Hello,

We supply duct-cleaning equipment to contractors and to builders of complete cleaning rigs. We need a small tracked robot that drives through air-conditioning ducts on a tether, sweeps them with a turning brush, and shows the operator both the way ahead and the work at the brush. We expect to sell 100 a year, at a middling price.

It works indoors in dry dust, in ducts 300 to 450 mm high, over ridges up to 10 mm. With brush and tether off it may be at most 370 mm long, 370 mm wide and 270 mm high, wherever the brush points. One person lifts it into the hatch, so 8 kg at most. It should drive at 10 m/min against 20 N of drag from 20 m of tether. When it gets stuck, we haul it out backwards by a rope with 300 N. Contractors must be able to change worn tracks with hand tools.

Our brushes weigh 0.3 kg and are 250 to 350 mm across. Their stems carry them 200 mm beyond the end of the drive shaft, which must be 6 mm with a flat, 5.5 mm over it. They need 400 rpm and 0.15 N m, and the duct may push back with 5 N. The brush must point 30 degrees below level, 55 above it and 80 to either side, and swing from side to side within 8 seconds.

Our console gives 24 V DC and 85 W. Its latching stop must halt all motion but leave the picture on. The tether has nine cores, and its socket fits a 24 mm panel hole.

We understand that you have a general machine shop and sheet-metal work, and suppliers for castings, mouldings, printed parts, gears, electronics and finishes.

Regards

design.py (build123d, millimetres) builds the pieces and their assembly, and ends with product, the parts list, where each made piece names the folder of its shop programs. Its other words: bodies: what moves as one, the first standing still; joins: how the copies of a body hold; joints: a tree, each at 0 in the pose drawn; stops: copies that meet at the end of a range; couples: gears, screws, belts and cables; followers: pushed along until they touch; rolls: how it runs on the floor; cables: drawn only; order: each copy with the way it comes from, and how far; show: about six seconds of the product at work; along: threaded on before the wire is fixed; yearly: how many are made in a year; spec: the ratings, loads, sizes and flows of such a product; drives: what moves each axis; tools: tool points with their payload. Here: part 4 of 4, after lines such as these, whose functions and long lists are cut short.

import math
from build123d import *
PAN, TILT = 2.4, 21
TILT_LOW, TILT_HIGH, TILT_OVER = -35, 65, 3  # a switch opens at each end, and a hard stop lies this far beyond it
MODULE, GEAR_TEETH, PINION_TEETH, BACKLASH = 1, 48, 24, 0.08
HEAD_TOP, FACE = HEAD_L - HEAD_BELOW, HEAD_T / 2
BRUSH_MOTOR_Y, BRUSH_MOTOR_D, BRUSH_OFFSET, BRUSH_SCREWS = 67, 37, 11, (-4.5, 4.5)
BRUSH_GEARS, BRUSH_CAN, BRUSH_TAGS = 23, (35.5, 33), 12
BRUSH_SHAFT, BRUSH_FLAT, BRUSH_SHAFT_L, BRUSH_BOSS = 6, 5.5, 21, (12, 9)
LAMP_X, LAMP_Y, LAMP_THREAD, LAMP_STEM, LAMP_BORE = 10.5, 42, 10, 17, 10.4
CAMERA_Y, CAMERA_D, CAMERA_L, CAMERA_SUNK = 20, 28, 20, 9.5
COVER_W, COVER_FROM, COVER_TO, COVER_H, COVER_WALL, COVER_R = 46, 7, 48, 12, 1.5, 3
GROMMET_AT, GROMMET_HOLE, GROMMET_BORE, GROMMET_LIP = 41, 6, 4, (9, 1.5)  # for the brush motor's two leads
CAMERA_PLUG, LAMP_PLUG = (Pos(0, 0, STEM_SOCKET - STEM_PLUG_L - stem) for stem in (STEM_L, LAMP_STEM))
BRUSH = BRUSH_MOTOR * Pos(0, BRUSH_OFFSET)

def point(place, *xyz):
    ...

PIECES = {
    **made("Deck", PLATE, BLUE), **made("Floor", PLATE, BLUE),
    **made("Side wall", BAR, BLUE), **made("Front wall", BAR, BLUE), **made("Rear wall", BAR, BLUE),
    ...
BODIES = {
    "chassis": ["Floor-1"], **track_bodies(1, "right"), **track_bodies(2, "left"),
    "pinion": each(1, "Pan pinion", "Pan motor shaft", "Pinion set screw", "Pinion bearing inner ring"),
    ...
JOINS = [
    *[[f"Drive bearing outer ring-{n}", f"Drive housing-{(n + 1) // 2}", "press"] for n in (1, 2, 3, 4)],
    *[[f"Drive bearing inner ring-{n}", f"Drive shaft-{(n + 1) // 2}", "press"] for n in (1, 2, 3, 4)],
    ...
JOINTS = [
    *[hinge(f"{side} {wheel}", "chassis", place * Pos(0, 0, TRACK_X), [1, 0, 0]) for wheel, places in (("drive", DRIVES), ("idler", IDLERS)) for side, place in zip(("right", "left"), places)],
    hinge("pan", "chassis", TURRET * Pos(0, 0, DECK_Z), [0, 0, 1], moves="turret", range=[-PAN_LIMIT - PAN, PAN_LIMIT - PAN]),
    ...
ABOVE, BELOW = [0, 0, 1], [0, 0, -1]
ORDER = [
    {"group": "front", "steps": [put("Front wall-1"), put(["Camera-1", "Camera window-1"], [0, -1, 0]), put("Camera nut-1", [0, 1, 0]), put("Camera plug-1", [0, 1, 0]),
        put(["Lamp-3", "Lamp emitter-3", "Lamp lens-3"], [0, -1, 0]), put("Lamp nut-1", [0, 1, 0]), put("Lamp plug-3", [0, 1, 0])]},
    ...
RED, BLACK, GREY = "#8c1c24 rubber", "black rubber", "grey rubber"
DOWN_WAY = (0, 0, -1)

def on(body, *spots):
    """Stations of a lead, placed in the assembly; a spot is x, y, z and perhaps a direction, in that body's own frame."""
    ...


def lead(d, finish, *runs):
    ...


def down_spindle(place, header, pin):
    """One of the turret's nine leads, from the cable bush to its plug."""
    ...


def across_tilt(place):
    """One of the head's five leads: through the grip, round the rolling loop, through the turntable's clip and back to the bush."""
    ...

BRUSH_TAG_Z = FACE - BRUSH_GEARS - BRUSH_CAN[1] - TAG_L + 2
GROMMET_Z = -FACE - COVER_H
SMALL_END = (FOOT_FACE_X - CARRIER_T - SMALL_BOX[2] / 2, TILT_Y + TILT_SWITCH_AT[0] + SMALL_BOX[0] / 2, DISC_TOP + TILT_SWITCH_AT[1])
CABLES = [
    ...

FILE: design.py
    # brush motor: from its sleeved tags the leads lie along the can and enter the cover, so nothing flexes before the grip
    *[lead(1.8, finish, on("head", (side * BRUSH_TAGS, BRUSH_MOTOR_Y, BRUSH_TAG_Z, (side * 0.3, -1, 0)), (side * 16, 56.5, -46.5), (side * 15, 50.5, -34.5), (side * 6, 43, -31.5),
                           *[(side * 0.95, GROMMET_AT, GROMMET_Z + z, ABOVE) for z in (1 - COVER_WALL * 2, COVER_WALL)], (side * 3, 34, -12), (side * 6.5, 22, -11.5)),
           across_tilt(tilt), down_spindle(place, "J6", pin))
      for side, finish, tilt, place, pin in ((1, RED, 1, 2, 2), (-1, BLACK, 2, 0, 1))],
    # head camera and lamps: each cable has a plug at both ends, and spare length inside the cover
    lead(2.5, BLACK, on("head", (0, CAMERA_Y, FACE - CAMERA_SUNK + CAMERA_PLUG.position.Z, DOWN_WAY), (8, 25, -18, (1, 1, 0)), (8, 37.5, -17.5, (-1, 1, 0)),
                        (-5, 37.5, -16, (-1, -1, 0)), (-7.5, 25.5, -13)), across_tilt(0), down_spindle(8, "J7", 2)),
    *[lead(1.6, BLACK, on("head", (side * LAMP_X, LAMP_Y, FACE + LAMP_PLUG.position.Z, DOWN_WAY), (side * LAMP_X, 36, -14, (0, -1, 0)), (side * 8, 23, -13.5)),
           across_tilt(tilt), down_spindle(place, header, 1.5))
      for side, tilt, place, header in ((1, 3, 1, "J12"), (-1, 4, 3, "J11"))],
    # tilt switches; the right one's cable keeps clear of the rolling loop, round the back of the clip
    lead(1.6, GREY, on("turret", (*SMALL_END, (0, 1, 0)), (14.5, -2, 113.5), (17.3, 14, 113), (15, 30, 113), (1, 35, 113), (-10, 27, 114), (-10, 10, 120)), down_spindle(7, "J13", 1.5)),
    lead(1.6, GREY, on("turret", (-SMALL_END[0], *SMALL_END[1:], (0, 1, 0)), (-12, -3, 120), (-7.5, 0, 118)), down_spindle(5, "J14", 1.5)),
]

product = {
    "name": "Tracked duct cleaning and inspection robot",
    "yearly": 100,
    "pieces": PIECES,
    "bodies": BODIES,
    "joins": JOINS,
    "joints": JOINTS,
    "stops": [{"joint": "tilt", "at": TILT_LOW - TILT_OVER - TILT, "between": ["Head-1", "Gearbox foot-1"]},
              {"joint": "tilt", "at": TILT_HIGH + TILT_OVER - TILT, "between": ["Head cover-1", "Gearbox foot-1"]}],
    "couples": [
        *[{"follows": f"{side} idler", "drive": f"{side} drive", "between": [f"Idler pulley-{k}", f"Drive pulley-{k}"], "belt": f"Track belt-{k}"} for k, side in ((1, "right"), (2, "left"))],
        {"follows": "pinion", "drive": "pan", "ratio": -GEAR_TEETH / PINION_TEETH, "between": ["Pan pinion-1", "Pan gear-1"]},
    ],
    "followers": [
        *[{"joint": f"{side} lever", "between": [f"Switch lever-{k}", "Pan gear-1"], "toward": -1} for k, side in ((1, "right"), (2, "left"))],
        *[{"joint": f"{end} lever", "between": [f"Tilt lever-{k}", f"Pivot clamp-{k}"], "toward": -1} for k, end in ((1, "low"), (2, "high"))],
    ],
    "rolls": {"along": [0, -1, 0], "wheels": [["right drive", "Drive pulley-1"], ["left drive", "Drive pulley-2"]]},
    "drives": [
        *[{"joint": f"{side} drive", "by": [f"Drive motor-{k}", f"Drive motor shaft-{k}"], "rated": 3, "peak": 6, "speed": 222} for k, side in ((1, "right"), (2, "left"))],
        {"joint": "pan", "by": ["Pan motor-1", "Pan motor shaft-1"], "rated": 1.9, "peak": 3.8, "speed": 30},
        *[{"joint": "tilt", "by": [f"Tilt gearbox-{k}", f"Tilt shaft-{k}"], "rated": 4, "peak": 5.5, "speed": 30} for k in (1, 2)],
        {"joint": "brush", "by": ["Brush gearbox-1", "Brush shaft-1"], "rated": 0.2, "peak": 0.6, "speed": 2700},
    ],
    "tools": [{"on": "Brush shaft-1", "at": point(BRUSH, 0, 0, BRUSH_SHAFT_L), "payload_kg": 0.3}],
    "cables": CABLES,
    "order": ORDER,
    "show": [
        {"light": True, "seconds": 0.4},
        {"move": {"roll": 220, "tilt": -20}, "seconds": 1.4},
        {"move": {"pan": 60, "tilt": 35, "brush": 1080}, "seconds": 1.5},
        {"move": {"pan": -60, "tilt": -25, "brush": 2880}, "seconds": 2.2},
        {"move": {"roll": 0, "pan": 0, "tilt": 0, "brush": 3600}, "seconds": 1.5},
    ],
    "spec": {
        "size": [331, 302, None], "volts": 24, "watts": 85,
        "grams": 6000,
        "loads": [{"on": "Pull eye-1", "newtons": 300, "way": [0, 1, 0]}, {"on": "Idler pulley-1", "newtons": 400, "way": [0, 1, 0]},
                  {"on": "Drive pulley-1", "newtons": 400, "way": [0, -1, 0]}],  # hauling it out of a duct, and a tensioned belt at the motor's peak torque
    },
}
